Subject: small satellite for a university customer

We are a small firm that builds teaching satellites to order. A university wants its first one, a 1U CubeSat that sends its status and temperatures and answers commands. Each order is a pair, one to fly and one to keep on the ground. We expect one order, so two units, a year.

The launch pod fixes the outside: 100 x 100 x 113.5 mm within 0.1 mm, with 8.5 mm rails at the corners. Each rail end must offer 6.5 x 6.5 mm of contact, and the rails must not gall in the pod. Stowed for flight, nothing may stand more than 6.5 mm beyond the rails. The limit on mass is 1,000 g. Two more satellites of 1 kg may sit on top of ours at 10 g. It must push itself clear of its neighbour, stay electrically dead until it leaves the pod, and have a safety that a person removes by hand. It also has to pass the launch provider's vibration and thermal-vacuum tests.

It transmits near 437 MHz and listens near 145 MHz. The antennas open on command, and we must be able to try that on the bench and stow them again. Tumbling should die down without using power.

There is no money for solar cells on the first flight, so it must work for 30 days without them. Leave places for the customer's triangular cells, about 32 x 13 mm.

The university's boards are PC/104 size, 90.2 x 95.9 mm, with two 40-pin stacking connectors. With the body closed we need a USB type B socket and a 5.5 x 2.1 mm power jack.

Parts and outside work should stay under 8,000 dollars a unit. We have a general instrument workshop with an electronics bench. Local firms do casting, machining, moulding, welding, sheet work, printing, composites, springs, plating and circuit boards.

## Design

**What the pod and the battery demand**

Two 1 kg satellites at 10 g put about 200 N on the top. Our own 0.99 kg adds 97 N, so the lower rail ends carry 297 N, or 74 N each.

The electronics stack weighs about 550 g, which is 54 N in any direction at 10 g.

I budget 21 mW on average for sleep, a short beacon, listening and battery heaters. Thirty days then take 0.021 x 720 = 15.1 Wh.

**A frame for two a year**

A frame milled from solid starts as a 3.1 kg billet and ends at under 0.2 kg. At two a year, with the price limit, that machining buys nothing. Laser-cut and bent 5052-H32 sheet, 1.5 mm thick, needs no tooling.

A brake cannot close a square tube, so the tube is two halves. Each has a joggled lap, and three flush 2 mm rivets close each seam. A base plate and a cover plate shut the ends.

A bare rail corner has 21.8 mm² of metal. It sees 74 / 21.8 = 3.4 MPa, or 13.6 MPa if one corner takes everything. Stress does not set the thickness. The bare corner does fail the contact rule, which asks for 42.3 mm².

The rails therefore end on milled 6061-T6 feet. Each foot's lip stands on the rail itself, so the pod's load bypasses the end plates. The height is the sum of foot, wall and foot: 8 + 97.5 + 8 = 113.5 mm. Rails and feet are hard anodised against galling. The end plates are chromated, so that they conduct and serve as ground.

**Dead in the pod, live outside it**

Battery current passes through two 10 A microswitches in series. The flight pin holds one open. The pod holds the other open through a roller at a lower rail end.

That roller needs the space where a foot's screw would go. The eighth foot is therefore a slotted sole, 1.2 mm thick, under a longer rail. It keeps 60 mm² of contact and is held by an arm on a panel screw. A peeled shim takes up the height.

Two bought spring plungers, in opposite lower feet, push with 2 to 4 N each over 1.5 mm.

A ball plunger in a bush should hold the flight pin with about 5 N, still to be tried. At 10 g the 5 g pin and ring pull with only 0.5 N.

**Two long antennas in 4.4 mm**

A quarter wave is 172 mm at 437 MHz and 517 mm at 145 MHz. Wrapped round the sides, the whips would cross the solar cell places and the ports. Above the top panel there are 4.4 mm up to the rail ends, so both whips stow at that end, under a sprung door of 80 x 40 x 1 mm FR4.

The transmit whip is spring steel tape, 4 x 0.1 mm. Rolled at 10.5 mm radius it strains 0.1 / 21 = 0.48%, and 0.65% at most. The steel springs back from about 0.7%, so a sample must be rolled first. The roll is too tall for the door, so it sits in a well hung under the panel and passes through a window in the top board. The well has curved, tilted walls and bosses, which suits nylon powder printing.

The receive whip is 420 mm long and is made up electrically by a coil. A round 0.4 mm wire in a 14 mm radius dish would strain 1.4% and stay bent. Flat wire 0.15 mm thick strains about 0.6%. Standing on edge, 0.5 mm high, it is eleven times stiffer against its weight than across it.

**Releasing the door more than once**

A one-shot actuator could not be tried on the bench and then flown. Here a Dyneema line ties the door down. It passes under two resistors and ends on a leaf spring that pulls with about 14 N. The leaf's root sees 6 x 14 x 24 / (8 x 0.6²) = 700 MPa, below full-hard 301's yield of 965 MPa or more.

Either resistor gets 7.4 V x 0.5 A = 3.7 W and should melt the line in vacuum, still to be tried, so one may fail. A new test needs a new line, tied to its spring with the cover lifted.

Two torsion springs give about 10 N·mm with the door shut and 4.5 N·mm at its 71 degree stop. The bare door's weight asks for about 1 N·mm on the bench.

**Boards, cells and magnet**

Two cells in series hold 12.6 Wh, which is 25 days and too short. Four hold 4 x 3.7 x 1.7 = 25.2 Wh, or 50 days. They lie in pairs in milled acetal cages, between foam pads, on two boards in mid-stack.

Below them are the computer, the transmitter under a brass can, and the receiver. The power board is on top, where its sockets can be reached.

The boards clear the tube by only 0.55 mm on two sides, so the stack cannot be left free at its upper end. Two milled bars tie its posts to ledges on the tube. Peeled shims take up 1.5 mm of height either way. The bars' ends are 3.5 mm thick, so the screws reach at most 4.4 + 1.5 = 5.9 mm into the posts' 6 mm threads. With 3 mm ends they would bottom in a stack more than 1.1 mm too high.

A 6 x 30 mm alnico magnet lines the body up with the Earth's field, and four nickel-iron rods damp the swing. Neither uses power.

**Panels and cables**

Six 1.6 mm FR4 panels carry tinned lands for the cells. Stainless clips under the feet hold the four side panels, and an insulating film keeps their copper off the frame.

Side leads of 1.5 mm rise between stack and wall, with a plug at each end. Two thin coaxial cables run to the whips. The cover's cables have service loops, so it can lie beside the stack while they are plugged in.

**Building it and opening it again**

The base gets its clinch nuts, feet, plungers and launch switch. The computer slides in behind the port flange, and the other boards follow level by level. The riveted tube comes down over the stack, then the side panels go on, then the cover with door and whips. The flight pin is drawn while tube and port panel go on, and the launch lever must then be held in to keep the stack dead.

Four screws, reached through holes in the top panel, release the cover.

**Check against the brief**

- Two a year: met; no piece needs a mould or die.
- Envelope: met on nominal sizes. Bent sheet may miss the 0.1 mm, so a riveting jig must be worked out and each frame measured.
- Beyond the rails: met, 2.25 mm of the 6.5 at the clips, with the flight pin out.
- Mass: not shown. The estimate of 990 g leaves only 10 g in hand, so each unit is weighed. If one is over, its posts' 48 g of brass spacers must become aluminium.
- Rail contact: met at five ends, missed at three. By area all eight have 53 mm² or more against 42.3, but at three of them a plunger or the roller's slot breaks the 6.5 mm square. At the slotted sole a neighbour with chamfered feet like ours would touch only about 35 mm². Before release the university's launch provider must accept these three ends, or name another place where plungers and roller are sure to meet a neighbour or the pod; the move there is still to be worked out, and the model doesn't have it.
- Galling: hard anodised rails and feet; to be tested.
- 200 N on top: met in direct compression, 297 / 21.4 = 13.9 MPa in a foot's lip if one corner takes it all; the softer rail yields at about 190.
- Separation, vibration and thermal vacuum: to be tested.
- Dead until ejection, with a hand safety: met. Once the pin is out, one switch alone keeps it dead, which the launch provider must accept.
- Status, temperatures and commands: not shown; the link budget and software are still to be worked out.
- Antennas: to be tested. The tape's tip may stay in its well if the roll is heavily damped, and the wire's exit has only been worked out statically. If either sticks, its well or dish must be reshaped. Both are tuned on the finished body.
- Tumbling: to be tested.
- 30 days: met by calculation, 50 days at rated capacity; what the cells give in the cold has yet to be measured.
- Solar cells: met, 72 places.
- Boards and USB: met, if the university allows edge notches up to 4.75 mm deep for the leads, a step 7.6 mm deep in the computer board's front edge and a 23 mm square window in the power board.
- Jack: open. The power plug's grip must pass an 11 mm hole in the wall, and the flange stops it 1.85 mm short of the jack, so the flange's 8 mm hole must be opened to 11.
- Cost: not costed; quotes are needed before release. The sheet frame, bought switches and plungers, and motorless release serve it.

Some weak spots stay open. The launch lever has 0.3 mm a side in its slot, so it is tried after the foot is tightened; if it rubs, the slot must be widened. Several pieces lack lead-ins, which must be added.

Left as cut, the tape's edges would slice the fingers that roll it up for each new test. Both long edges are therefore stoned round, and the tip too once the tape is tuned.

design.py (build123d, millimetres) builds the pieces and their assembly, and ends with product, the parts list, where each made piece names the folder of its shop programs. Its other words: bodies: what moves as one, the first standing still; joins: how the copies of a body hold; joints: a tree, each at 0 in the pose drawn; after: joints that move first; holds_by: the pair that keeps a setting, or hand, or load; lifted: off the floor for this move; stops: copies that meet at the end of a range; followers: pushed along until they touch; springs: their two ends; cables: drawn only; order: each copy with the way it comes from, and how far; show: about six seconds of the product at work; comes_out: pulls right out; limbs: a latch, tab or flap that bends as part of its piece; carries: the load of its use; yearly: how many are made in a year; spec: the ratings, loads, sizes and flows of such a product; aside: pushed off its place meanwhile. Part 1 of 3:

FILE: design.py
import math

from build123d import *


# ---- Frame. Sides count 0 (ports, -y), 1 (+x), 2 (+y), 3 (-x); u runs to the right along a side, z up from the floor
HALF, HEIGHT, RAIL = 50, 113.5, 8.5  # CubeSat Design Specification, 1U
SHEET, BEND_R, SLIP = 1.5, 1.5, 0.15
FOOT_RISE = 6.5  # of a foot above its end plate
BASE_Z, COVER_TOP = FOOT_RISE, HEIGHT - FOOT_RISE
WALL_Z, WALL_TOP = BASE_Z + SHEET, COVER_TOP - SHEET
INNER, RAIL_EDGE, CORNER_R = HALF - SHEET, HALF - RAIL, BEND_R + SHEET
FLANGE_FACE = INNER - SLIP
RELIEF = 1.5  # width of a bend relief
SEAM_EDGE, JOGGLE_ANGLE = 40.5, 14  # a second seam at the far corner, as no brake closes a tube
LAP_ROOT, LAP_Z = 33, (13, 102.5)
RIVET_U, RIVET_PITCH, RIVET_D, RIVET_HEAD, RIVET_HOLE = 44, 37.5, 2, 4, 2.05
RIVET_ZS = [HEIGHT / 2 + k * RIVET_PITCH for k in (-1, 0, 1)]
SPOKE, WINDOW_R, HUB_D, HUB_Z = 5, 3, 12, 60
WALL_WINDOWS, SEAM_WINDOWS, WINDOW_Z = 38, 30, (23, 97)
BASE_WINDOWS, COVER_WINDOWS, EAR = 35, 38, 34.5
SCREW_HOLE, SINK_D, CLINCH_HOLE, M3_CLEAR, M2_CLEAR = 3.2, 5.2, 4.2, 3.4, 2.2
SIDE_SCREW_Z, LOW_FLANGE, TAB_HALF, TAB_TOP = 15.5, 14, 5, 21.5
FLANGE_HALF = {1: 30, 2: 33, 3: 30}  # by side
PORT_SCREWS = [(-29, 17.5), (-7, 42.5), (15, 26.5)]
PORT_FLANGE = [(-33, 23), (-28, 29), (-19, 29), (-19, 41), (-12.5, 47.5), (-1.5, 47.5), (5, 41), (5, 32), (14.5, 32), (19.5, 27)]
RADIO_SLOT = (-8, 32.5, 36, 6)  # u, z, length, width
RAIL_NICK = (1.2, 2.5)  # in the top of the riveted rail, beside its bend: width, depth
POST_X = 42.85  # PC/104; the cover's screws stand in line with the stack's posts
LEDGE_HALF, LEDGE_EDGE, COVER_SCREW = 33, 38.5, (POST_X, 27)
LIP_HALF, LIP_DEPTH = 22, 7
COVER_BAY = [(-38, 14), (7, 14), (7, -7), (-2.5, -7), (-2.5, -42), (-22, -42), (-22, -32.5), (-31, -32.5), (-31, -24), (-38, -24)]
FOOT_SCREW, FOOT_R, FOOT_THREAD = 45, 1, 3.8

# ---- Panels and their clips
BOARD = 1.6
PANEL_HALF, CLIP_T, CLIP_EDGE, CLIP_DROP, CLIP_GAP = 41, 0.5, 31.5, 4.5, 0.2
PANEL_Z, PANEL_TOP = BASE_Z - CLIP_T - BOARD, COVER_TOP + CLIP_T + BOARD
PANEL_SCREW, ACCESS_D, ROUTER_R = 35, 5.6, 0.5
FILM_T, FILM_MARGIN = 0.15, 0.5  # insulating film behind each side panel, with its adhesive
PANEL_BACK = HALF + FILM_T
CELL_LAND = [(0, 0), (7.8, 0), (7.8, 2.3), (15.7, 2.3), (15.7, 0), (32, 0), (29, -3), (0, -13)]  # triangular solar cell, from its square corner
CONTACT_LAND = [(2.3, 0.9), (6.9, 0.9), (6.9, 3.3), (2.3, 3.3)]  # for its front contact
LAND_T = 0.1  # copper and solder
PORT_CELLS = [((-36.5, 97), (-3, 80.5)), ((-37.5, 76), (-4.5, 58.5)), ((5.5, 100.5), (37.5, 83)),
              ((5.5, 77), (37.5, 60)), ((-37.5, 52.5), (-5, 35)), ((2.5, 43.5), (38.5, 28))]  # square corners of each pair
SIDE_CELLS = [((-38, 96.5), (-6, 80)), ((-38.5, 75.5), (-5.5, 59)), ((-40, 52), (-7, 35.5)), ((-39.5, 31), (-6.5, 14.5)),
              ((-2, 100.5), (31, 84)), ((-1.5, 79.5), (35.5, 64.5)), ((-1.5, 60.5), (34.5, 45)), ((3, 33.5), (35.5, 17))]
TOP_CELLS = [((14, 18.5), (46, 2)), ((14, -2.5), (46, -19))]
BOTTOM_CELLS = [((x, y), (x + 32, y - 16.5)) for x in (-28, 8) for y in (20, -3.5)]
PORT_VIAS = [(-27, 105), (-21, 105), (-15, 105), (-9, 105), (24, 103.5), (29, 103.5), (-2.5, 68), (3.5, 68), (4, 57.5), (3.5, 55),
             (9.5, 51), (20, 51.5), (-1.5, 40), (-36.5, 24), (-30.5, 24), (-36.5, 21), (-30.5, 21), (-5, 8.5), (6.5, 8.5), (17.5, 8)]
SIDE_VIAS = [(-4, 104.5), (12.5, 43), (12.5, 38), (-30, 11)]
VIA_D, VIA_HOLE = 1.3, 0.5
LEAD_PITCH, LEAD_HOLE = 2.5, 1
PORT_LEAD, SIDE_LEAD = (27.5, 46.5), (22.5, 39)
TOP_LEAD, BOTTOM_LEAD = (-27, 9), (-32.5, 14)
SIDE_SENSOR_Z, END_SENSOR = 70.5, (24, 8)  # thermometers, each in a window of the frame
SENSOR_ROOM = (-2, -2, 5.5, 2)  # about a thermometer and its capacitor
PANEL_LIFT = 4.5  # a panel is offered up this far above its seat
LEAD_SOCKET = (17.5, 8.2, 4.2)  # JST EH, side entry, behind each side panel's row of joints
LEAD_SLOT = (21, 3, 11.5 + PANEL_LIFT)  # in the wall: width, and reach below and above the joints

# ---- Ports
USB_X, USB_W, USB_H, USB_L, USB_FRONT, USB_NOTCH = -18.5, 12, 11, 16.3, -49.5, 12.6  # USB type B
JACK_X, JACK_RISE, JACK_FRONT = -3, 6.5, -46.5  # 5.5 x 2.1 power jack
JACK_HOLES = (13, 11, 8)  # in panel, wall and flange
PIN_X, PIN_Z, PIN_HOLES = 10.5, 17.5, (12.5, 10, 7.1)
BUSH_D, BUSH_L, BUSH_BORE, BUSH_PRESS = 9, 8, 4, 0.08  # its seat is knurled
DETENT_AT, DETENT_DEPTH, DETENT_GROOVE_R = 5, 0.25, 0.8
DETENT_L, BALL_R, BALL_STROKE, BALL_PRELOAD = 7, 0.75, 0.4, 0.05
PIN_D, PIN_HEAD_D, PIN_HEAD_L, PIN_EYE_D, PIN_EYE = 3.95, 7, 6.2, 3, 3.3
PIN_TAPER, ROLLER_AT, PIN_CONE_AT, PIN_L = (8.5, 12.5), 13.4, 16, 19  # from the head
PIN_NOSE_D, PIN_TIP_D = 3, 1
RING_R, RING_WIRE, RING_ROLL, RING_DROOP = 13.3, 1.3, -16, 9

# ---- Microswitches, from the lever's pivot
SWITCH_X, SWITCH_Z, SWITCH_T = (-3, 17), (0.3, 10), 6.5
SWITCH_HOLES, SWITCH_TAGS, TAG_L = [(2.25, 7.1), (11.75, 7.1)], (-1, 7, 15), 3
ROLLER, ROLLER_R = (22, -4.6), 2.4
LEVER_FREE, LEVER_OVER = 5, 2  # degrees out from where it is held pressed, and further in
SWITCH_SEATS = (M2_CLEAR, 2.8)  # the wide hole lets a switch swing, to set its roller by 1 either way
SWITCH_TAB_FACE, SWITCH_TAB, SWITCH_TAB_TOP = 41.8, (22, 37.7), 17.5
LAUNCH_PIVOT = (FOOT_SCREW - ROLLER[0], -SWITCH_TAB_FACE - SWITCH_T / 2, ROLLER_R - ROLLER[1])
PLUNGER_L, PLUNGER_IN, NOSE_D, NOSE_L, PLUNGER_STROKE = 12, 0.3, 1.5, 6, 1.5

SOLE_T, SOLE_BACK = 1.2, -39.5  # the rail stands on the sole
ROLLER_WAY_W, ROLLER_WAY_END, RIB_END, LEAD_IN = 4.6, FOOT_SCREW + 2.5, 46, 0.4
ROLLER_WAY = (PANEL_SCREW, LAUNCH_PIVOT[1] - ROLLER_WAY_W / 2, ROLLER_WAY_END, LAUNCH_PIVOT[1] + ROLLER_WAY_W / 2)
ARM_W, ARM_R, ARM_RISE, ARM_SCREW = 7, 2.5, 0.5, (PANEL_SCREW, -PANEL_SCREW)  # its arm shares the bottom panel's corner screw
ARM_HOLE, ARM_SINK_D, ARM_SEAT, ARM_SCREW_L = 2.6, 4.6, 1.9, 8  # the wide hole lets the foot be pushed into the rail's corner
ARM_SHIM_D, ARM_SHIM_T = 5, 0.5  # peeled from 1 until the sole bears on the rail's end
ARM_TOP = PANEL_Z - ARM_SHIM_T

# ---- Stack
STACK_X, STACK_Y = 47.95, 45.1  # PC/104, 95.9 x 90.2
POSTS = [(-POST_X, -40), (-POST_X, 40), (POST_X, -36.2), (POST_X, 37.5)]  # PC/104 holes
NOTCH_HALF, NOTCH_DEPTH = 33, 3.5  # cable ways in the computer board
PLUG_WAY, PLUG_WAY_HALF = 43.2, (36, 32)  # in the boards above it, wide enough for a panel's plug
STANDOFF_L, LONG_SPACER, SPACER, RADIO_SPACER, SPACER_AF, STUD_L = 6, 25, 15, 12, 5, 6
COMPUTER_Z = BASE_Z + STANDOFF_L
RECEIVER_Z = COMPUTER_Z + BOARD + LONG_SPACER
BATTERY_ZS = [RECEIVER_Z + k * (BOARD + SPACER) for k in (1, 2)]
POWER_Z = BATTERY_ZS[-1] + BOARD + SPACER
DECK = COMPUTER_Z + BOARD
RADIO_Z = DECK + RADIO_SPACER
JACK_Z = DECK + JACK_RISE
BAR_SIZE, BAR_STEP, BAR_END = (7, 87, 7), 32.5, 3.5  # one on each side ties two posts to the ledge and the cover; its ends are stepped down
BAR_Z = WALL_TOP - SHEET - BAR_SIZE[2]
BAR_SLOT = (min(abs(y) for x, y in POSTS), max(abs(y) for x, y in POSTS))  # so that it fits either side
SLEEVE_D, SLEEVE_L, STACK_SCREW_L = 6, 5, 16
SHIM_T = BAR_Z - POWER_Z - BOARD - SLEEVE_L  # peeled from 3 until the bar meets the ledge, it takes up 1.5 either way in the stack's height
PITCH, HEADER_H, STRIP_H, HEADER_PIN, GRIP = 2.54, 11, 2.5, 0.64, 0.02  # a connector's contacts give by GRIP
BUS, STACK_TAIL = [(35.25, 3), (40.33, 3)], 12.2  # two headers of 2 x 20
RADIO_BOX, RADIO_XS, RADIO_YS, RADIO_ROW_Y = (-40, -37, 13, 37.5), (-35.5, 8.5), (-22, 33.5), 5.75
RADIO_POSTS = [(x, y) for x in RADIO_XS for y in RADIO_YS]
RADIO_ROWS = [(x, RADIO_ROW_Y) for x in RADIO_XS]
CAN_AT, CAN_SIZE, CAN_T = (-13.5, RADIO_ROW_Y), (50, 46, 6), 0.3
PIN_PIVOT = (PIN_X + PIN_NOSE_D / 2 + ROLLER_R - ROLLER[1], -FLANGE_FACE + ROLLER_AT + ROLLER[0], DECK + SWITCH_T / 2)
PIN_SWITCH_HOLES = [(PIN_PIVOT[0] + z, PIN_PIVOT[1] - x) for x, z in SWITCH_HOLES]
SOLDER_PIN_D, SOLDER_PIN_HOLE = 1.3, 1.4
LEVER_STOP_L, LEVER_STOP_AT, LEVER_FACE = 8, 15, 0.35  # with the flight pin out, it keeps the roller where the cone lifts it
LEVER_STOP = tuple(Vector(PIN_PIVOT) + Vector(-LEVER_FACE - SOLDER_PIN_D / 2, -LEVER_STOP_AT).rotate(
    Axis.Z, math.degrees(math.atan2(ROLLER[1] + 0.2, ROLLER[0])) - LEVER_FREE))[:2]
PIN_WIRES, LAUNCH_WIRES = [(30.5, -5), (30.5, -35)], [(22, -34.5), (36, -33)]
COMPUTER_FRONT, COMPUTER_SLIDE = (5.5, 39, -37.5, -41), 2.8  # step that clears bush and launch switch
USB_PINS = [(USB_X + x, USB_FRONT + y) for x, y in ((1.25, 15), (-1.25, 15), (-1.25, 13), (1.25, 13))]
USB_LEGS = [(USB_X + x, USB_FRONT + 10.29) for x in (-6.02, 6.02)]
JACK_PINS = [(JACK_X + x, JACK_FRONT + y) for x, y in ((0, 13.7), (0, 7.7), (4.7, 10.7))]
CELL_SIZE, CELL_R, CELL_AT, CELL_TAB = (50, 34, 10), 2.5, [(-2, -18.2), (-2, 18.2)], (10, 4, 5)  # 103450; tab length, width, offset
PAD_SIZE, PAD_SQUEEZED = (*CELL_SIZE[:2], 1), 0.7  # one under and one over each cell
CAGE_X, CAGE_SIZE, CAGE_LID, CAGE_PLAY, CAGE_R = CELL_AT[0][0], (61, 75, 12.6), 1.2, 0.5, 2.5
CAGE_WINDOW, CAGE_NOTCH, CAGE_SCREWS = (38, 26), (18, 2.5), [(x, y) for x in (-27.9, 27.9) for y in (-33, 33)]
CAGE_THREAD = 7.4
MAGNET_AT, MAGNET_D, MAGNET_L, MAGNET_Z, MAGNET_BORE = (-9, 17), 6, 30, 4.3, 6.1  # 0.7 A m2
HOLDER_SIZE, HOLDER_RIDGE, HOLDER_WING, HOLDER_SCREW = (16, 22, 8.6), 9, 4, 7.7
ROD_D, ROD_L, SHORT_ROD_L, ROD_HOLE, ROD_Z, LYING_RODS = 1.6, 96, 85, 1.7, 10.8, (-28.5, 4)
UPRIGHT_RODS = [(MAGNET_AT[0], y) for y in (-39.5, 39.5)]  # in the magnet's middle plane, where it has no field along them
SOCKETS = [(PORT_LEAD[0], -32, 0), (16, 30.5, 90), (-SIDE_LEAD[0], 32, 180), (-32, -SIDE_LEAD[0], 270),
           (-32, BOTTOM_LEAD[1], 270), (5, -20, 90)]  # x, y, turn: for sides 0 to 3, bottom and top
SOCKET_SIZE, SOCKET_PITCH = (14, 7.7, 4.8), 2  # JST PH, side entry
SOCKET_BACK, PLUG_IN, PLUG_OUT = 1.5, 4.5, 2  # a socket's back from its pins, and a plug's length inside and outside it
WELL_WAY = (-24.5, -31, -1.5, -8)  # in the power board
TX_COAX, RX_COAX, TOP_COAX, COAX_RISE = (-30, -31), (-30, 31), [(-14, 0), (-7, 2)], 1.7  # U.FL

# ---- Antenna door; its hinges are measured from their axis, with the door shut
HINGE_X, KNUCKLE_R, HINGE_RISE, DOOR_OPEN = 4.4, 1.5, 1.6, 71
HINGE_Z = PANEL_TOP + HINGE_RISE
DOOR_W, DOOR_L, DOOR_R, DOOR_SET_OFF = 80, 40, 2, 1.8
DOOR_T, LOW_HEAD, FLAT_HEAD = 1, 1.3, 1.1
DOOR_GAP = LOW_HEAD  # under the shut door
DOOR_UNDER = DOOR_GAP - HINGE_RISE
DOOR_WINDOW, DOOR_HOLE_ROW, DOOR_HOLE_YS, DOOR_HOLE_D = (10, 46), 30, (10.5, 22.5), 7
LINE_HOLES, LINE_NOTCH_R = [(29.5, 4.5), (35, 1)], 2  # for the release line
HINGE_Y, DOOR_SCREW_ROW, DOOR_SCREW_PITCH = 33.5, 4.6, 7
LEAF_MARGIN = 0.6  # shut, the leaves stay this far below the feet
LEAF_W, LEAF_L, LEAF_UNDER, LEAF_TOP = 12.8, 14.5, DOOR_UNDER + DOOR_T, HEIGHT - LEAF_MARGIN - HINGE_Z
SPRING_SLOT, SPRING_SLOT_END, SPRING_GROOVE_END, SPRING_SEAT, POCKET_R = 4.4, 1.7, 5.2, 1.6, 1.1
FORK_W, FORK_GAP, FORK_BACK, FORK_TOP, LUG_BACK = 18, 13, 6.5, 0.8, 2.5
FORK_TAIL, FORK_SCREWS, FORK_POCKET, STOP_X = (14.6, 6), (7.1, 12.1), 3.8, 2.2
STOP_Z = (STOP_X * math.cos(math.radians(DOOR_OPEN)) - KNUCKLE_R) / math.sin(math.radians(DOOR_OPEN))
HINGE_PIN_D, LUG_BORE, HINGE_BORE = 1.5, 1.55, 1.65  # ISO 2338, glued in the lugs; the leaf runs on a dry film of MoS2
SPRING_WIRE, SPRING_R, SPRING_TURNS, SPRING_W, SPRING_LEG, SPRING_PRELOAD = 0.35, 1.3, 8, 3.3, 4.3, 60
SPRING_TIPS = [Vector(-SPRING_LEG, -SPRING_W / 2, SPRING_WIRE / 2 - HINGE_RISE),  # one leg on the top panel, one in the leaf
               Vector(-SPRING_LEG, SPRING_W / 2, SPRING_SEAT - SPRING_WIRE / 2).rotate(Axis.Y, DOOR_OPEN)]
TOP_DIODES = [(-39.7, -6), (-39.7, 6)]

# ---- Release, all under the top panel. The line drops from the door's notch, passes under two resistors and ends on a leaf spring
LINE_X, LINE_HOLE = -35.6, 2.2
BURN_RESISTORS, RESISTOR_PITCH, RESISTOR_HOLE = [(-34.2, 0), (-31, 0)], 7.62, 0.8
TENSION_X, TENSION_T, TENSION_L = -23.5, 0.6, 24  # drawn 3 aside when tied, it pulls with 14 N at 720 MPa
TENSION_GAP, TENSION_W, TENSION_TIP = 0.4, (8, 3.2), 1.6  # below the panel; width at root and tip; length beyond the eye
TENSION_EYE = (1, 1.8)  # diameter, depth below the panel
BLOCK_W, BLOCK_H, BLOCK_SEAT, BLOCK_NOSE = 6.5, 8.5, 8, (10, 1.5)  # the leaf's block; its nose falls away from the leaf: length, fall
BLOCK_THREAD = 4.2
TENSION_SCREWS = [(-TENSION_L - 2.5, -TENSION_GAP - TENSION_W[0] / 2 + way * 2.1) for way in (-1, 1)]  # along, up
BLOCK_HOLES = [(-4, -TENSION_L + along) for along in (7.5, -5.8)]

# ---- Tape whip, 437 MHz. It is rolled up from its tip into a well under the door (0.5% strain, 0.65% at most), and rolls out by itself
TAPE_W, TAPE_T, TAPE_AT = 4, 0.1, (-15, -6.5)  # where it leaves the top panel
TAPE_LEAN, TAPE_TILT = 18, 6  # toward +y and toward -x
TAPE_STRAIGHT, TAPE_BOW_R, TAPE_BOW, TAPE_END = 82.5, 550, 7.5, 23
WELL_R, WELL_W, WELL_WALL, WELL_RAMP, WELL_SLIT = 10.5, TAPE_W + 1.4, 1.5, 35, 1  # its two ends open by 53 degrees, so the roll can't wedge
WELL_Z = DOOR_GAP - TAPE_W / 2 * math.sin(math.radians(TAPE_TILT)) - WELL_R
WELL_Y = WELL_Z * math.tan(math.radians(TAPE_LEAN)) - WELL_R / math.cos(math.radians(TAPE_LEAN))
WELL_MOUTH, WELL_PLAY, WELL_SHOULDER = (-35, WELL_WALL), 0.2, 1
WELL_EAR, WELL_SCREWS = 2.5, [(8, -7.5), (8, -26.5)]
TAPE_SUNK, TAPE_FOOT, TAPE_FOOT_W = 14.5, 5, 20
TAPE_SCREWS = [(x, -TAPE_SUNK - TAPE_FOOT / 2) for x in (-7.5, 7.5)]
INSERT_D, INSERT_L, BOSS_D = 3, 3, 6  # M2 heat-set inserts, on whose faces the tape is clamped
LUG_T, LUG_L, FEED_AT = 0.3, 6, (-7.5, -7.5)

# ---- Wire whip, 145 MHz. It is coiled in a dish that the shut door covers all round (0.6% strain), and slides out up the dish's sloping wall
WIRE_H, WIRE_SKEW = 0.5, 15
WIRE_T = 0.15  # flat wire on edge, stiff against its weight and supple in the dish
WIRE_L = 420  # a coil makes it up to a quarter wave; its tip is trimmed on the finished body
WIRE_EYE_R, WIRE_TAIL, WIRE_PIN_PITCH, WIRE_PIN_L = 0.75, 5, 4, 4  # its hook is soldered round two pins
DISH_AT, DISH_R, DISH_RIM, DISH_SLOPE = (-22.4, 18), 14, 1.3, 30
DISH_LINE, DISH_ARM, DISH_STEP = -13.6, (-8, 23), 16  # the wire's line; the arm's ends, and where it is cut down for the hook
DISH_GROOVE, DISH_LUG = (1, 0.6), (7, 4)  # groove: width, depth; lug: outside, bore
DISH_PINS = [(DISH_ARM[1] - k * WIRE_PIN_PITCH, DISH_LINE + WIRE_EYE_R) for k in range(2)]
WIRE_PINS = [tuple(Vector(DISH_AT) + Vector(at).rotate(Axis.Z, WIRE_SKEW))[:2] for at in DISH_PINS]

LOW = (Align.CENTER, Align.CENTER, Align.MIN)
HIGH = (Align.CENTER, Align.CENTER, Align.MAX)
SIGNS = [(1, 1), (-1, 1), (-1, -1), (1, -1)]


# ---- Shared features
def side(k, out=HALF):
    """The outside of side k as a plane: u to the right, z up."""
    return Plane(Rot(0, 0, 90 * k) * Plane.XZ.offset(out).location)


def span(u0, v0, u1, v1, r=0):
    """A rectangle between two corners, rounded by r."""
    with BuildSketch() as sketch:
        with Locations(((u0 + u1) / 2, (v0 + v1) / 2)):
            RectangleRounded(abs(u1 - u0), abs(v1 - v0), r) if r else Rectangle(abs(u1 - u0), abs(v1 - v0))
    return sketch.sketch


def outline(corners):
    """A polygon through (u, v) or (u, v, radius)."""
    with BuildSketch() as sketch:
        add(Face(Wire.make_polygon([c[:2] for c in corners])))
        for u, v, r in (c for c in corners if len(c) == 3):
            fillet(sketch.vertices().sort_by_distance((u, v))[0], r)
    return sketch.sketch


def spoked(u0, v0, u1, v1, hub=(0, 0), kept=()):
    """The windows that leave a ring and eight spokes; the rectangles in kept stay whole."""
    with BuildSketch() as cores:
        add(span(u0 + WINDOW_R, v0 + WINDOW_R, u1 - WINDOW_R, v1 - WINDOW_R))
        with Locations(hub):
            for turn in range(0, 180, 45):
                Rectangle(4 * HALF, SPOKE + 2 * WINDOW_R, rotation=turn, mode=Mode.SUBTRACT)
        for a, b, c, d in kept:
            add(span(a - WINDOW_R, b - WINDOW_R, c + WINDOW_R, d + WINDOW_R), mode=Mode.SUBTRACT)
    with BuildSketch() as windows:
        for core in cores.faces():
            if core.area > 5:
                add(Face(core.outer_wire().offset_2d(WINDOW_R)))
        with Locations(hub):
            Circle(HUB_D / 2)
    return windows.sketch


def bend(face, level, u0, u1, way, t=SHEET, r=BEND_R):
    """A square bend on side 0 from the level z to the upright face, which goes up (way 1) or down (-1)."""
    with BuildPart() as zone:
        with BuildSketch(Plane.YZ.offset(u0)):
            with Locations((r + t - face, level + way * (r + t))):
                Circle(r + t)
                Circle(r, mode=Mode.SUBTRACT)
                Rectangle(2 * (r + t), 2 * (r + t), align=(Align.MAX, Align.MAX if way > 0 else Align.MIN), mode=Mode.INTERSECT)
        extrude(amount=u1 - u0)
    return zone.part


def flange(face, level, rim, way=1, t=SHEET, r=BEND_R):
    """A bend on side 0 with its flange, whose free edge runs through the points rim from left to right."""
    u0, u1, root = rim[0][0], rim[-1][0], level + way * (r + t)
    with BuildPart() as part:
        add(bend(face, level, u0, u1, way, t, r))
        with BuildSketch(side(0, face)):
            add(outline([(u0, root), *rim, (u1, root)]))
        extrude(amount=t, dir=(0, 1, 0))
    return part.part


def flange_room(face, u0, u1):
    """What a plate gives up on side 0 for a flange and its two reliefs."""
    with BuildSketch() as room:
        add(span(u0, -HALF - 1, u1, CORNER_R - face))
        for u in (u0 - RELIEF, u1):
            add(span(u, -HALF - 2, u + RELIEF, CORNER_R + RELIEF - face, RELIEF / 2 - 0.01))
    return room.sketch


def end_plate(ear):
    """An end plate's outline: it reaches over the walls from ear to the feet, whose lips take its corners."""
    with BuildSketch() as plate:
        RectangleRounded(2 * FLANGE_FACE, 2 * FLANGE_FACE, BEND_R)
        for turn in range(0, 360, 90):
            for way in (-1, 1):
                add(span(way * ear, -HALF, way * (RAIL_EDGE - CLIP_GAP), 0), rotation=turn)
    return plate.sketch


def lead_slot(lead, margin=0):
    """Corners of the slot that a panel's socket, plug and lead pass."""
    (u, z), (width, below, above) = lead, LEAD_SLOT
    return u - width / 2 - margin, z - below - margin, u + width / 2 + margin, z + above + margin


def wall_screws(k):
    return PORT_SCREWS if k == 0 else [(0, SIDE_SCREW_Z)]


def wall_openings(k):
    """Windows, lead slot and ports of side k."""
    lead = PORT_LEAD if k == 0 else SIDE_LEAD
    left = -WALL_WINDOWS if k % 2 else -SEAM_WINDOWS
    kept = [lead_slot(lead, 3)] + [(-HALF, 0, PORT_FLANGE[-1][0] + 3, PORT_SCREWS[1][1] + 5.5)] * (k == 0)
    with BuildSketch() as openings:
        add(spoked(left, WINDOW_Z[0], WALL_WINDOWS, WINDOW_Z[1], (0, HUB_Z), kept))
        add(span(*lead_slot(lead), 2))
        if k == 0:
            add(span(USB_X - USB_NOTCH / 2, 0, USB_X + USB_NOTCH / 2, DECK + USB_H + 0.5, 1))
            add(span(PORT_FLANGE[-1][0] + 1, -2, RAIL_EDGE, SWITCH_TAB_TOP, 1.5))
            with Locations((JACK_X, JACK_Z)):
                Circle(JACK_HOLES[1] / 2)
            with Locations((PIN_X, PIN_Z)):
                Circle(PIN_HOLES[1] / 2)
            with Locations(RADIO_SLOT[:2]):
                SlotOverall(*RADIO_SLOT[2:])
    return openings.sketch


def wall_half(first):
    """Two walls of the tube, sides first and first + 1, drawn as sides 0 and 1: joggled lap, two rails and a ledge for the cover."""
    foot = -SEAM_EDGE + 0.3
    top = foot + SHEET / math.tan(math.radians(JOGGLE_ANGLE))
    lag, end = SHEET * math.tan(math.radians(JOGGLE_ANGLE / 2)), CORNER_R - HALF
    with BuildPart() as half:
        with BuildSketch(Plane.XY.offset(SOLE_T)):
            add(outline([(end, -INNER), (foot, -INNER, BEND_R), (top, -HALF, CORNER_R), (HALF, -HALF, CORNER_R), (HALF, HALF, CORNER_R),
                         (SEAM_EDGE, HALF), (SEAM_EDGE, INNER), (INNER, INNER, BEND_R), (INNER, -INNER, BEND_R),
                         (top + lag, -INNER, BEND_R), (foot + lag, SHEET - INNER, CORNER_R), (end, SHEET - INNER)]))
        extrude(amount=WALL_TOP - SOLE_T)
        with BuildSketch():  # at the launch switch the rail runs on down to the switch foot's sole
            Rectangle(3 * HALF, 3 * HALF)
            if first == 0:
                add(span(RAIL_EDGE, -HALF - 1, HALF + 1, -RAIL_EDGE), mode=Mode.SUBTRACT)
        extrude(amount=WALL_Z, mode=Mode.SUBTRACT)
        with BuildSketch(side(0)):
            add(wall_openings(first))
            add(span(-HALF, 0, -LAP_ROOT, LAP_Z[0]))
            add(span(-HALF, LAP_Z[1], -LAP_ROOT, HEIGHT))
            with Locations([(-RIVET_U, z) for z in RIVET_ZS]):
                Circle(RIVET_HOLE / 2)
        extrude(amount=-2 * SHEET, mode=Mode.SUBTRACT)
        with BuildSketch(side(1)):
            add(wall_openings(first + 1))
            add(span(-LEDGE_HALF, WALL_TOP - CORNER_R, LEDGE_HALF, HEIGHT))
            for u in (-LEDGE_HALF - RELIEF, LEDGE_HALF):
                add(span(u, WALL_TOP - CORNER_R - RELIEF, u + RELIEF, HEIGHT, RELIEF / 2 - 0.01))
            if first == 2:
                add(span(HALF - CORNER_R - RAIL_NICK[0], WALL_TOP - RAIL_NICK[1], HALF - CORNER_R, HEIGHT))
        extrude(amount=-SHEET, mode=Mode.SUBTRACT)
        add(bend(HALF, WALL_TOP, -LEDGE_HALF, LEDGE_HALF, -1), rotation=(0, 0, 90))
        with BuildSketch(Plane.XY.offset(WALL_TOP)):
            add(outline([(HALF - CORNER_R, LEDGE_HALF), (LEDGE_EDGE, LEDGE_HALF, 2), (LEDGE_EDGE, -LEDGE_HALF, 2), (HALF - CORNER_R, -LEDGE_HALF)]))
            with Locations((COVER_SCREW[0], 0)), GridLocations(0, 2 * COVER_SCREW[1], 1, 2):
                Circle(M3_CLEAR / 2, mode=Mode.SUBTRACT)
        extrude(amount=-SHEET)
        for k in (0, 1):
            with Locations(side(k)), Locations(wall_screws(first + k)):
                CounterSinkHole(SCREW_HOLE / 2, SINK_D / 2, SHEET, 90)
        with Locations(side(2)), Locations([(-RIVET_U, z) for z in RIVET_ZS]):
            CounterSinkHole(RIVET_HOLE / 2, RIVET_HEAD / 2, SHEET, 90)
    return half.part


# ---- Frame
def make_port_wall():
    return wall_half(0)


def make_rear_wall():
    return wall_half(2)


def make_base_plate():
    port = (PORT_FLANGE[0][0], PORT_FLANGE[-1][0])
    rise = TAB_TOP - LOW_FLANGE
    with BuildPart() as base:
        with BuildSketch(Plane.XY.offset(BASE_Z)):
            add(end_plate(EAR))
            add(flange_room(FLANGE_FACE, *port), mode=Mode.SUBTRACT)
            add(flange_room(SWITCH_TAB_FACE, *SWITCH_TAB), mode=Mode.SUBTRACT)
            add(span(port[1], -HALF, SWITCH_TAB[0], CORNER_R - SWITCH_TAB_FACE), mode=Mode.SUBTRACT)
            add(span(SWITCH_TAB[1], -HALF, HALF, CLIP_GAP - RAIL_EDGE), mode=Mode.SUBTRACT)
            for k, half in FLANGE_HALF.items():
                add(flange_room(FLANGE_FACE, -half, half), rotation=90 * k, mode=Mode.SUBTRACT)
            add(spoked(-BASE_WINDOWS, -BASE_WINDOWS, BASE_WINDOWS, BASE_WINDOWS), mode=Mode.SUBTRACT)
            with Locations(POSTS):
                Circle(CLINCH_HOLE / 2, mode=Mode.SUBTRACT)
            with GridLocations(2 * FOOT_SCREW, 2 * FOOT_SCREW, 2, 2):
                Circle(M3_CLEAR / 2, mode=Mode.SUBTRACT)
            with GridLocations(2 * PANEL_SCREW, 2 * PANEL_SCREW, 2, 2):
                Circle(CLINCH_HOLE / 2, mode=Mode.SUBTRACT)
        extrude(amount=SHEET)
        add(flange(FLANGE_FACE, BASE_Z, [(u, z, 2) for u, z in PORT_FLANGE]))
        add(flange(SWITCH_TAB_FACE, BASE_Z, [(u, SWITCH_TAB_TOP, 1) for u in SWITCH_TAB]))
        for k, half in FLANGE_HALF.items():
            rim = [(half, LOW_FLANGE, 1.5), (TAB_HALF + rise, LOW_FLANGE, 2), (TAB_HALF, TAB_TOP, 2)]
            add(flange(FLANGE_FACE, BASE_Z, [(-u, z, r) for u, z, r in rim] + rim[::-1]), rotation=(0, 0, 90 * k))
        for k in range(4):
            with Locations(side(k, FLANGE_FACE)), Locations(wall_screws(k)):
                Hole(CLINCH_HOLE / 2, SHEET)
        with BuildSketch(side(0, FLANGE_FACE)):
            with Locations((USB_X, DECK + USB_H / 2)):
                RectangleRounded(USB_NOTCH, USB_H + 0.6, 0.5)
            with Locations((JACK_X, JACK_Z)):
                Circle(JACK_HOLES[2] / 2)
            with Locations((PIN_X, PIN_Z)):
                Circle(PIN_HOLES[2] / 2)
        extrude(amount=-SHEET, mode=Mode.SUBTRACT)
        for k, way in ((0, 1), (2, -1)):
            with Locations(side(k, FLANGE_FACE)), Locations([(way * x, ROD_Z) for x in LYING_RODS]):
                Hole(ROD_HOLE / 2, SHEET)
        for (x, z), seat in zip(SWITCH_HOLES, SWITCH_SEATS):
            with Locations(side(0, SWITCH_TAB_FACE)), Locations((LAUNCH_PIVOT[0] + x, LAUNCH_PIVOT[2] + z)):
                Hole(seat / 2, SHEET)
    return base.part


def make_cover_plate():
    """Its bay takes what hangs under the top panel; a border is left round it."""
    (right, top), (neck, step) = COVER_BAY[1], COVER_BAY[3]
    border = [(-HALF, step - SPOKE, right + SPOKE, top + SPOKE), (-HALF, -HALF, neck + SPOKE, step)]
    with BuildPart() as cover:
        with BuildSketch(Plane.XY.offset(WALL_TOP)):
            add(end_plate(0))
            for turn in (0, 180):
                add(flange_room(FLANGE_FACE, -LIP_HALF, LIP_HALF), rotation=turn, mode=Mode.SUBTRACT)
            add(spoked(-COVER_WINDOWS, -COVER_WINDOWS, COVER_WINDOWS, COVER_WINDOWS, kept=border), mode=Mode.SUBTRACT)
            add(outline([(x, y, 2) for x, y in COVER_BAY]), mode=Mode.SUBTRACT)
            with GridLocations(2 * FOOT_SCREW, 2 * FOOT_SCREW, 2, 2):
                Circle(M3_CLEAR / 2, mode=Mode.SUBTRACT)
            with GridLocations(2 * PANEL_SCREW, 2 * PANEL_SCREW, 2, 2):
                Circle(CLINCH_HOLE / 2, mode=Mode.SUBTRACT)
        extrude(amount=SHEET)
        for turn in (0, 180):
            add(flange(FLANGE_FACE, COVER_TOP, [(u, COVER_TOP - LIP_DEPTH, 1.5) for u in (-LIP_HALF, LIP_HALF)], -1), rotation=(0, 0, turn))
        with Locations((0, 0, COVER_TOP)), GridLocations(2 * COVER_SCREW[0], 2 * COVER_SCREW[1], 2, 2):
            CounterSinkHole(SCREW_HOLE / 2, SINK_D / 2, SHEET, 90)
    return cover.part


def foot_outline():
    near, far = RAIL_EDGE - FOOT_SCREW, HALF - FOOT_SCREW
    return outline([(near, near, FOOT_R), (far, near, FOOT_R), (far, far, CORNER_R), (near, far, FOOT_R)])


def foot(through):
    """From its seat on the clip, about its screw. The lip passes the plate's corner and stands on the rail's end."""
    inside = INNER - FOOT_SCREW
    with BuildPart() as block:
        with BuildSketch(Plane.XY.offset(-CLIP_T - SHEET)):
            add(foot_outline())
        extrude(amount=FOOT_RISE + SHEET)
        with BuildSketch():
            add(span(-RAIL, -RAIL, inside, inside, BEND_R))
        extrude(amount=-CLIP_T - SHEET, mode=Mode.SUBTRACT)
        chamfer(block.faces().sort_by(Axis.Z)[-1].edges(), 0.3)
        Cylinder(1.5, FOOT_RISE if through else FOOT_THREAD, align=LOW, mode=Mode.SUBTRACT)  # M3
        if not through:
            Cylinder(1.25, FOOT_THREAD + 0.8, align=LOW, mode=Mode.SUBTRACT)
    return block.part


def make_foot():
    return foot(False)


def make_plunger_foot():
    return foot(True)


def sole_outline():
    return outline([(RAIL_EDGE, -HALF), (HALF, -HALF, CORNER_R), (HALF, SOLE_BACK, FOOT_R), (RAIL_EDGE, SOLE_BACK)])


def switch_foot_outline():
    with BuildSketch() as shape:
        add(sole_outline())
        SlotArc(Edge.make_line((FOOT_SCREW, -FOOT_SCREW), ARM_SCREW), ARM_W)
        fillet(shape.vertices().filter_by_position(Axis.Y, SOLE_BACK - 0.1, SOLE_BACK + 0.1).sort_by(Axis.X)[0], ARM_R)
    return shape.sketch


def make_switch_foot():
    """The eighth foot. Its sole lies under the rail's end, and a cheek on each side of the roller sets it flush with the rail's two faces."""
    with BuildPart() as block:
        with BuildSketch():
            add(sole_outline())
        extrude(amount=ARM_RISE)
        with BuildSketch(Plane.XY.offset(ARM_RISE)):
            add(switch_foot_outline())
        extrude(amount=ARM_TOP - ARM_RISE)
        with BuildSketch(Plane.XY.offset(SOLE_T)):  # seat of the rail, cut clear of its bend and of the roller
            add(span(RAIL_EDGE, -HALF, HALF, SOLE_BACK))
            add(span(RAIL_EDGE, -INNER, RIB_END, SOLE_BACK), mode=Mode.SUBTRACT)
            add(span(RAIL_EDGE, ROLLER_WAY[3], INNER, SOLE_BACK), mode=Mode.SUBTRACT)
        extrude(amount=ARM_TOP, mode=Mode.SUBTRACT)
        with BuildSketch():
            add(span(*ROLLER_WAY, POCKET_R))
        extrude(amount=ARM_TOP, mode=Mode.SUBTRACT)
        top = block.edges().group_by(Axis.Z)[-1]
        chamfer([top.sort_by(Axis.X)[-1], top.sort_by(Axis.Y)[0]], LEAD_IN)
        with Locations(Pos(ARM_SCREW) * Rot(180, 0, 0)):
            CounterBoreHole(ARM_HOLE / 2, ARM_SINK_D / 2, ARM_SEAT)
    return block.part


def make_panel_clip():
    """For the corner +x, -y, from the face of its end plate: a pad under the foot and a wing over each of two panels."""
    face, far = PANEL_BACK + BOARD + CLIP_T, RAIL_EDGE - CLIP_GAP
    root = face - 2 * CLIP_T
    with BuildPart() as clip:
        with BuildSketch():
            add(outline([(CLIP_EDGE, -CLIP_EDGE, 2), (CLIP_EDGE, -root), (far, -root), (far, -FLANGE_FACE), (FLANGE_FACE, -FLANGE_FACE, BEND_R),
                         (FLANGE_FACE, -far), (root, -far), (root, -CLIP_EDGE)]))
            with Locations((FOOT_SCREW, -FOOT_SCREW)):
                Circle(M3_CLEAR / 2, mode=Mode.SUBTRACT)
            with Locations((PANEL_SCREW, -PANEL_SCREW)):
                Circle(M2_CLEAR / 2, mode=Mode.SUBTRACT)
        extrude(amount=CLIP_T)
        for turn, ends in ((0, (CLIP_EDGE, far)), (90, (-far, -CLIP_EDGE))):
            add(flange(face, CLIP_T, [(u, CLIP_T - CLIP_DROP, 0.5) for u in ends], -1, CLIP_T, CLIP_T), rotation=(0, 0, turn))
    return clip.part


# ---- Panels
def row(at, count, pitch, turn=0):
    """Points in a line about at."""
    way = Vector(pitch, 0).rotate(Axis.Z, turn)
    return [(at[0] + way.X * (k - (count - 1) / 2), at[1] + way.Y * (k - (count - 1) / 2)) for k in range(count)]


def grid(at, rows, count):
    """A header's pins, in pairs from -y to +y."""
    return [(at[0] + (i - (rows - 1) / 2) * PITCH, y) for _, y in row(at, count, PITCH, 90) for i in range(rows)]


def board(shape, *holes, t=BOARD):
    """A bare board with its holes, each given as a diameter and its places."""
    with BuildPart() as part:
        with BuildSketch():
            add(shape)
            for d, places in holes:
                with Locations(places):
                    Circle(d / 2, mode=Mode.SUBTRACT)
        extrude(amount=t)
    return part.part


def square(x, y=None):
    return [(i * x, j * (y or x)) for i, j in SIGNS]


def cell_places(pairs, below=False):
    """Each cell's square corner and the ways of its two sides; the second of a pair is turned half round."""
    return [(pair[1 - k if below else k][0], pair[k][1], -way if below else way, way) for pair in pairs for k, way in enumerate((1, -1))]


def laid(place, corners):
    x, y, across, up = place
    return [(x + across * u, y + up * v) for u, v in corners]


def with_lands(bare, pairs, vias=(), below=False):
    """A panel with the tinned lands for its solar cells, and the rings of its open vias."""
    with BuildPart() as panel:
        add(bare)
        with BuildSketch(Plane.XY.offset(-LAND_T if below else BOARD)):
            add([outline(laid(place, land)) for place in cell_places(pairs, below) for land in (CELL_LAND, CONTACT_LAND)])
            for at in vias:
                with Locations(at):
                    Circle(VIA_D / 2)
                    Circle(VIA_HOLE / 2, mode=Mode.SUBTRACT)
        extrude(amount=LAND_T)
    return panel.part


def panel_outline():
    """Its corners are notched for the clips."""
    neck, low, high = CLIP_EDGE - CLIP_GAP, BASE_Z + CLIP_T, COVER_TOP - CLIP_T
    right = [(neck, PANEL_Z), (neck, low), (PANEL_HALF, low), (PANEL_HALF, high), (neck, high), (neck, PANEL_TOP)]
    return outline([(u, z, ROUTER_R) for u, z in right] + [(-u, z, ROUTER_R) for u, z in right[::-1]])


def port_outline():
    with BuildSketch() as shape:
        add(panel_outline())
        add(span(USB_X - USB_NOTCH / 2, 0, USB_X + USB_NOTCH / 2, DECK + USB_H + 0.5, ROUTER_R), mode=Mode.SUBTRACT)
        for d, at in ((JACK_HOLES[0], (JACK_X, JACK_Z)), (PIN_HOLES[0], (PIN_X, PIN_Z))):
            with Locations(at):
                Circle(d / 2, mode=Mode.SUBTRACT)
    return shape.sketch


def make_side_panel():
    return with_lands(board(panel_outline(), (LEAD_HOLE, row(SIDE_LEAD, 6, LEAD_PITCH))), SIDE_CELLS, SIDE_VIAS)


def make_port_panel():
    return with_lands(board(port_outline(), (LEAD_HOLE, row(PORT_LEAD, 6, LEAD_PITCH))), PORT_CELLS, PORT_VIAS)


def film(shape, lead):
    """It keeps a panel's copper off the wall, and is open only round the socket and the thermometer, where the wall is open too."""
    half, depth = LEAD_SOCKET[0] / 2 + FILM_MARGIN, LEAD_SOCKET[1] + FILM_MARGIN
    with BuildPart() as sheet:
        with BuildSketch():
            add(shape)
            with Locations(lead):
                add(span(-half, -SOCKET_BACK - FILM_MARGIN, half, depth - SOCKET_BACK, ROUTER_R), mode=Mode.SUBTRACT)
            with Locations((lead[0], SIDE_SENSOR_Z)):
                add(span(*SENSOR_ROOM, ROUTER_R), mode=Mode.SUBTRACT)
        extrude(amount=FILM_T)
    return sheet.part


def make_side_film():
    return film(panel_outline(), SIDE_LEAD)


def make_port_film():
    return film(port_outline(), PORT_LEAD)


def end_panel_outline():
    """It lies between the side panels, notched for the feet."""
    with BuildSketch() as shape:
        Rectangle(2 * (HALF - CLIP_GAP), 2 * (HALF - CLIP_GAP))
        with Locations(square(HALF)):
            RectangleRounded(2 * (RAIL + CLIP_GAP), 2 * (RAIL + CLIP_GAP), FOOT_R, mode=Mode.SUBTRACT)
    return shape.sketch


def well_mouth(play=0):
    """About the tape's root."""
    half = WELL_W / 2 + WELL_WALL + play
    return span(-half, WELL_MOUTH[0] - play, half, WELL_MOUTH[1] + play, ROUTER_R + play)


FORK_HOLES = [(HINGE_X + x, way * HINGE_Y) for way in (-1, 1) for x in FORK_SCREWS]
HANGER_HOLES = [(TAPE_AT[0] + x, TAPE_AT[1] + y) for x, y in WELL_SCREWS] + [(TENSION_X + x, y) for x, y in BLOCK_HOLES]
RESISTOR_LEADS = [row(at, 2, RESISTOR_PITCH, 90) for at in BURN_RESISTORS]


def make_top_panel():
    with BuildSketch() as shape:
        add(end_panel_outline())
        with Locations(TAPE_AT):
            add(well_mouth(WELL_PLAY), mode=Mode.SUBTRACT)
    bare = board(shape.sketch, (ACCESS_D, square(*COVER_SCREW)), (M2_CLEAR, square(PANEL_SCREW) + FORK_HOLES + HANGER_HOLES),
                 (SOLDER_PIN_HOLE, WIRE_PINS), (LEAD_HOLE, [FEED_AT]), (LINE_HOLE, [(LINE_X, 0)]), (RESISTOR_HOLE, sum(RESISTOR_LEADS, [])))
    return with_lands(bare, TOP_CELLS)

def make_bottom_panel():
    with BuildSketch() as shape:
        add(end_panel_outline())
        add(span(PORT_FLANGE[-1][0], -HALF - 2, HALF + 2, CLIP_GAP - RAIL_EDGE, FOOT_R), mode=Mode.SUBTRACT)
    bare = board(shape.sketch, (LEAD_HOLE, row(BOTTOM_LEAD, 6, LEAD_PITCH, 90)), (M2_CLEAR, square(PANEL_SCREW)))
    return with_lands(bare, BOTTOM_CELLS, below=True)


# ---- Antenna door and whips
DOOR_SCREWS = [p for way in (-1, 1) for p in row((DOOR_SCREW_ROW, way * HINGE_Y), 2, DOOR_SCREW_PITCH, 90)]


def make_door():
    """x runs from the hinged edge to the free one."""
    with BuildSketch() as shape:
        add(outline([(0, -DOOR_W / 2, FOOT_R), (DOOR_L, -DOOR_W / 2, DOOR_R), (DOOR_L, DOOR_W / 2, DOOR_R), (0, DOOR_W / 2, FOOT_R)]))
        RectangleRounded(2 * DOOR_WINDOW[0], DOOR_WINDOW[1], ROUTER_R, mode=Mode.SUBTRACT)
        with Locations((DOOR_L, 0)):
            Circle(LINE_NOTCH_R, mode=Mode.SUBTRACT)
    return board(shape.sketch, (DOOR_HOLE_D, [(DOOR_HOLE_ROW, way * y) for way in (-1, 1) for y in DOOR_HOLE_YS]),
                 (M2_CLEAR, DOOR_SCREWS), *[(d, [(x, 0)]) for x, d in LINE_HOLES], t=DOOR_T)


def leaf_outline():
    return outline([(KNUCKLE_R, -LEAF_W / 2), (KNUCKLE_R, LEAF_W / 2), (-LEAF_L, LEAF_W / 2, 2), (-LEAF_L, -LEAF_W / 2, 2)])


def make_hinge_leaf():
    """The flat back of its knuckles meets the fork's tongue when the door is open."""
    with BuildPart() as leaf:
        with BuildSketch(Plane.XY.offset(LEAF_UNDER)):
            add(leaf_outline())
            with Locations(row((-DOOR_SET_OFF - DOOR_SCREW_ROW, 0), 2, DOOR_SCREW_PITCH, 90)):
                Circle(1, mode=Mode.SUBTRACT)  # M2
        extrude(amount=LEAF_TOP - LEAF_UNDER)
        with BuildSketch(Plane.XZ):
            Circle(KNUCKLE_R)
            add(span(-KNUCKLE_R, 0, KNUCKLE_R, LEAF_UNDER))
        extrude(amount=LEAF_W / 2, both=True)
        with Locations(Plane.XZ):
            Cylinder(HINGE_BORE / 2, LEAF_W, mode=Mode.SUBTRACT)
        for end, depth in ((SPRING_GROOVE_END, SPRING_SEAT), (SPRING_SLOT_END, LEAF_TOP)):
            with BuildSketch(Plane.XY.offset(-KNUCKLE_R)):
                add(span(-end, -SPRING_SLOT / 2, 3 * KNUCKLE_R, SPRING_SLOT / 2, POCKET_R))
            extrude(amount=KNUCKLE_R + depth, mode=Mode.SUBTRACT)
    return leaf.part


def fork_outline():
    right = [(-KNUCKLE_R, -FORK_W / 2), (FORK_BACK, -FORK_W / 2, 1), (FORK_BACK, -FORK_TAIL[1] / 2, 2.2), (FORK_TAIL[0], -FORK_TAIL[1] / 2, 2)]
    return outline(right + [(x, -y, *r) for x, y, *r in right[::-1]])


def make_hinge_fork():
    with BuildPart() as fork:
        with BuildSketch(Plane.XY.offset(-HINGE_RISE)):
            add(fork_outline())
            with Locations([(x, 0) for x in FORK_SCREWS]):
                Circle(1, mode=Mode.SUBTRACT)  # M2
        extrude(amount=HINGE_RISE + KNUCKLE_R)
        fillet(fork.edges().filter_by(Axis.Y).group_by(Axis.Z)[-1].sort_by(Axis.X)[0], KNUCKLE_R)
        with Locations((LUG_BACK, 0, FORK_TOP)):
            Box(FORK_W, FORK_W, KNUCKLE_R, align=(Align.MIN, Align.CENTER, Align.MIN), mode=Mode.SUBTRACT)
        with BuildSketch(Plane.XY.offset(STOP_Z)):
            add(span(-FORK_BACK, -FORK_GAP / 2, FORK_POCKET, FORK_GAP / 2, POCKET_R))
        extrude(amount=FORK_BACK, mode=Mode.SUBTRACT)
        with BuildSketch(Plane.XY.offset(STOP_Z)):  # leaves the tongue that stops the leaf
            add(span(-FORK_BACK, -FORK_GAP / 2, STOP_X, FORK_GAP / 2))
            with Locations([(0, way * (FORK_GAP / 2 - POCKET_R)) for way in (-1, 1)]):
                SlotOverall(2 * FORK_POCKET, 2 * POCKET_R)
        extrude(amount=-HINGE_RISE, mode=Mode.SUBTRACT)
        with Locations(Plane.XZ):
            Cylinder(LUG_BORE / 2, FORK_W, mode=Mode.SUBTRACT)
    return fork.part


def spring_roots():
    """Where the two legs leave the coil, and the angles there."""
    angles = [math.atan2(tip.Z, tip.X) + way * math.acos(SPRING_R / math.hypot(tip.X, tip.Z)) for tip, way in zip(SPRING_TIPS, (1, -1))]
    return [Vector(SPRING_R * math.cos(a), tip.Y, SPRING_R * math.sin(a)) for a, tip in zip(angles, SPRING_TIPS)], angles


def make_door_spring():
    """With the door open; shutting it winds the coil tighter."""
    with BuildPart() as spring:
        with BuildSketch(Plane.XZ):
            Circle(SPRING_R + 0.55 * SPRING_WIRE)
            Circle(SPRING_R - 0.55 * SPRING_WIRE, mode=Mode.SUBTRACT)
        extrude(amount=SPRING_W / 2 + 0.55 * SPRING_WIRE, both=True)
        for root, tip in zip(spring_roots()[0], SPRING_TIPS):
            with Locations(Plane(root, z_dir=tip - root)):
                Cylinder(SPRING_WIRE / 2, (tip - root).length, align=LOW)
    return spring.part


def make_line_spring():
    """A flat, tapered leaf along x; y runs up to the panel's underside, and the eye lies at x = 0."""
    top, (root_w, tip_w), (eye_d, eye) = -TENSION_GAP, TENSION_W, TENSION_EYE
    end = -TENSION_L - BLOCK_SEAT
    with BuildPart() as spring:
        with BuildSketch():
            add(outline([(end, top, 1), (end, top - root_w, 1), (-TENSION_L, top - root_w), (TENSION_TIP, top - tip_w, 1), (TENSION_TIP, top, 1)]))
            with Locations(TENSION_SCREWS):
                Circle(M2_CLEAR / 2, mode=Mode.SUBTRACT)
            with Locations((0, -eye)):
                Circle(eye_d / 2, mode=Mode.SUBTRACT)
        extrude(amount=TENSION_T)
    return spring.part


def block_outline():
    (length, fall), end = BLOCK_NOSE, -TENSION_L - BLOCK_SEAT
    return outline([(0, end, 0.5), (0, -TENSION_L), (-fall, length - TENSION_L, 0.5), (-BLOCK_W, length - TENSION_L, 1), (-BLOCK_W, end, 1)])


def make_spring_block():
    """From the panel's underside, over the leaf's eye; the line pulls the leaf on to its seat."""
    with BuildPart() as block:
        extrude(block_outline(), amount=BLOCK_H, dir=(0, 0, -1))
        with Locations(BLOCK_HOLES):
            Cylinder(1, BLOCK_THREAD, align=HIGH, mode=Mode.SUBTRACT)  # M2
            Cylinder(0.8, BLOCK_THREAD + 0.8, align=HIGH, mode=Mode.SUBTRACT)
        with Locations(Plane.YZ), Locations(TENSION_SCREWS):
            Cylinder(1, BLOCK_W, align=HIGH, mode=Mode.SUBTRACT)  # M2
    return block.part


WELL_PLANE = Plane(Rot(0, -TAPE_TILT, 0) * Plane.YZ.location)
TAPE_SEAT = Rot(0, -TAPE_TILT, 0) * Rot(-TAPE_LEAN, 0, 0)


def well_section(r):
    """A V about the roll: the tape's seat on one side, a ramp on the other."""
    half, reach = (TAPE_LEAN + WELL_RAMP) / 2, 5 * WELL_R
    apex = Vector(WELL_Y, WELL_Z) - Vector(0, r / math.sin(math.radians(half))).rotate(Axis.Z, half - TAPE_LEAN)
    seat, ramp = (apex + Vector(0, reach).rotate(Axis.Z, turn) for turn in (-TAPE_LEAN, WELL_RAMP))
    return outline([(seat.X, seat.Y), (ramp.X, ramp.Y), (apex.X, apex.Y, r)])


def make_tape_well():
    """From the tape's root, flush with the top panel. The tape goes in tip first, through the slit."""
    half, (near, far) = WELL_W / 2 + WELL_WALL, WELL_SCREWS
    seat = Plane(TAPE_SEAT * Plane.XZ.location)
    with BuildPart() as well:
        with BuildSketch(WELL_PLANE):
            add(well_section(WELL_R + WELL_WALL))
        extrude(amount=half, both=True)
        split(bisect_by=Plane.XY.offset(-BOARD), keep=Keep.BOTTOM)
        extrude(well_mouth(), amount=-BOARD)
        with BuildSketch(Plane.XY.offset(-BOARD)):
            add(span(-half - WELL_SHOULDER, WELL_MOUTH[0], half + WELL_SHOULDER, WELL_MOUTH[1], 1))
            add(span(0, near[1] + WELL_EAR, near[0] + WELL_EAR, far[1] - WELL_EAR, 2))
            with Locations(WELL_SCREWS):
                Circle(M2_CLEAR / 2, mode=Mode.SUBTRACT)
        extrude(amount=-WELL_WALL)
        with BuildSketch(seat):
            add(span(-TAPE_FOOT_W / 2, -TAPE_SUNK - TAPE_FOOT, TAPE_FOOT_W / 2, 2 - TAPE_SUNK, 1))
        extrude(amount=-WELL_WALL)
        with Locations(seat), Locations(TAPE_SCREWS):
            Cylinder(BOSS_D / 2, INSERT_L, align=HIGH)
            Cylinder(INSERT_D / 2, INSERT_L, align=HIGH, mode=Mode.SUBTRACT)
        with BuildSketch(WELL_PLANE):
            add(well_section(WELL_R))
        extrude(amount=WELL_W / 2, both=True, mode=Mode.SUBTRACT)
        with BuildSketch(seat):
            add(span(-TAPE_FOOT_W, 0.2 - TAPE_SUNK, TAPE_FOOT_W, -2 * TAPE_SUNK))
        extrude(amount=WELL_SLIT, mode=Mode.SUBTRACT)
    return well.part


def make_tape_whip():
    """From where it leaves the top panel; its back lies on y = 0, and its foot is a cross bar. Its long edges are stoned round, and its tip too once it is tuned."""
    def face(lift):
        with BuildLine() as line:
            stem = Line((-lift, -TAPE_SUNK), (-lift, TAPE_STRAIGHT))
            bow = JernArc(stem @ 1, stem % 1, TAPE_BOW_R + TAPE_T - lift, TAPE_BOW)
            end = Line(bow @ 1, bow @ 1 + (bow % 1) * TAPE_END)
        return line.line, end

    (back, back_end), (front, front_end) = face(0), face(TAPE_T)
    with BuildPart() as tape:
        with BuildSketch(Plane.YZ):
            with BuildLine():
                add([back, front])
                Line((0, -TAPE_SUNK), (-TAPE_T, -TAPE_SUNK))
                Line(back_end @ 1, front_end @ 1)
            make_face()
        extrude(amount=TAPE_W / 2, both=True)
        fillet([e for e in tape.edges() if e.length < 2 * TAPE_T and e.center().Z > tape.part.bounding_box().max.Z - 1], TAPE_W / 2 - 0.1)
        with BuildSketch(Plane.XZ):
            add(span(-TAPE_FOOT_W / 2, -TAPE_SUNK - TAPE_FOOT, TAPE_FOOT_W / 2, -TAPE_SUNK, 1))
            with Locations(TAPE_SCREWS):
                Circle(M2_CLEAR / 2, mode=Mode.SUBTRACT)
        extrude(amount=TAPE_T)
    return tape.part


DISH_PILOT = tuple((Vector(-PANEL_SCREW, PANEL_SCREW) - Vector(DISH_AT)).rotate(Axis.Z, -WIRE_SKEW))[:2]


def dish_outline():
    """A ring, with an arm that sits on the wire's two pins and a lug round a panel screw's head."""
    rim, (far, near), y = DISH_R + DISH_RIM, DISH_ARM, DISH_PINS[0][1]
    with BuildSketch() as shape:
        Circle(rim)
        with Locations(((far + near) / 2, y)):
            SlotCenterToCenter(near - far, 2 * (rim + y + 0.2))
        SlotCenterPoint(Vector(DISH_PILOT) / 2, DISH_PILOT, DISH_LUG[0])
        fillet([v for v in shape.vertices() if abs(math.hypot(v.X, v.Y) - rim) < 0.01 and abs(v.Y) > 1], 1.6)
    return shape.sketch


def make_wire_dish():
    """The top panel is its floor. Its rim is lapped until the shut door lies on it all round; the wire lies in a groove that is tangent to the coil."""
    width, depth = DISH_GROOVE
    with BuildPart() as dish:
        with BuildSketch():
            add(dish_outline())
            for places, d in ((DISH_PINS, SOLDER_PIN_HOLE), ([DISH_PILOT], DISH_LUG[1])):
                with Locations(places):
                    Circle(d / 2, mode=Mode.SUBTRACT)
        extrude(amount=DOOR_GAP)
        Cone(DISH_R - DOOR_GAP * math.tan(math.radians(DISH_SLOPE)), DISH_R, DOOR_GAP, align=LOW, mode=Mode.SUBTRACT)
        with BuildSketch(Plane.XY.offset(DOOR_GAP)):
            add(span(-HALF, DISH_LINE - width / 2, HALF, DISH_LINE + width / 2))
            add(span(DISH_STEP, -HALF, HALF, 0))
        extrude(amount=-depth, mode=Mode.SUBTRACT)
    return dish.part


def make_wire_whip():
    """About its hook, standing on z = 0; its tip is stoned round."""
    with BuildPart() as wire:
        with BuildLine(Plane.XY.offset(WIRE_H / 2)):
            Line((-WIRE_L, -WIRE_EYE_R), (0, -WIRE_EYE_R))
            CenterArc((0, 0), WIRE_EYE_R, -90, 180)
            Line((0, WIRE_EYE_R), (-WIRE_TAIL, WIRE_EYE_R))
        with BuildSketch(Plane.YZ.offset(-WIRE_L)), Locations((-WIRE_EYE_R, WIRE_H / 2)):
            Rectangle(WIRE_T, WIRE_H)
        sweep()
    return wire.part


# ---- Flight pin
def make_flight_pin():
    """From the underside of its head. Its only groove is the detent's, so it clicks at home alone; the switch's roller rides on the plain nose."""
    r, head, nose = PIN_D / 2, PIN_HEAD_D / 2, PIN_NOSE_D / 2
    with BuildPart() as pin:
        with BuildSketch(Plane.XZ):
            add(outline([(0, -PIN_HEAD_L), (head - 0.6, -PIN_HEAD_L), (head, 0.6 - PIN_HEAD_L), (head, 0), (r, 0),
                         (r, PIN_TAPER[0]), (nose, PIN_TAPER[1]), (nose, PIN_CONE_AT), (PIN_TIP_D / 2, PIN_L), (0, PIN_L)]))
            with Locations((r - DETENT_DEPTH + DETENT_GROOVE_R, DETENT_AT)):
                Circle(DETENT_GROOVE_R, mode=Mode.SUBTRACT)
        revolve(axis=Axis.Z)
        with Locations(Plane.YZ), Locations((0, -PIN_EYE)):
            Cylinder(PIN_EYE_D / 2, 2 * PIN_HEAD_D, mode=Mode.SUBTRACT)
    return pin.part
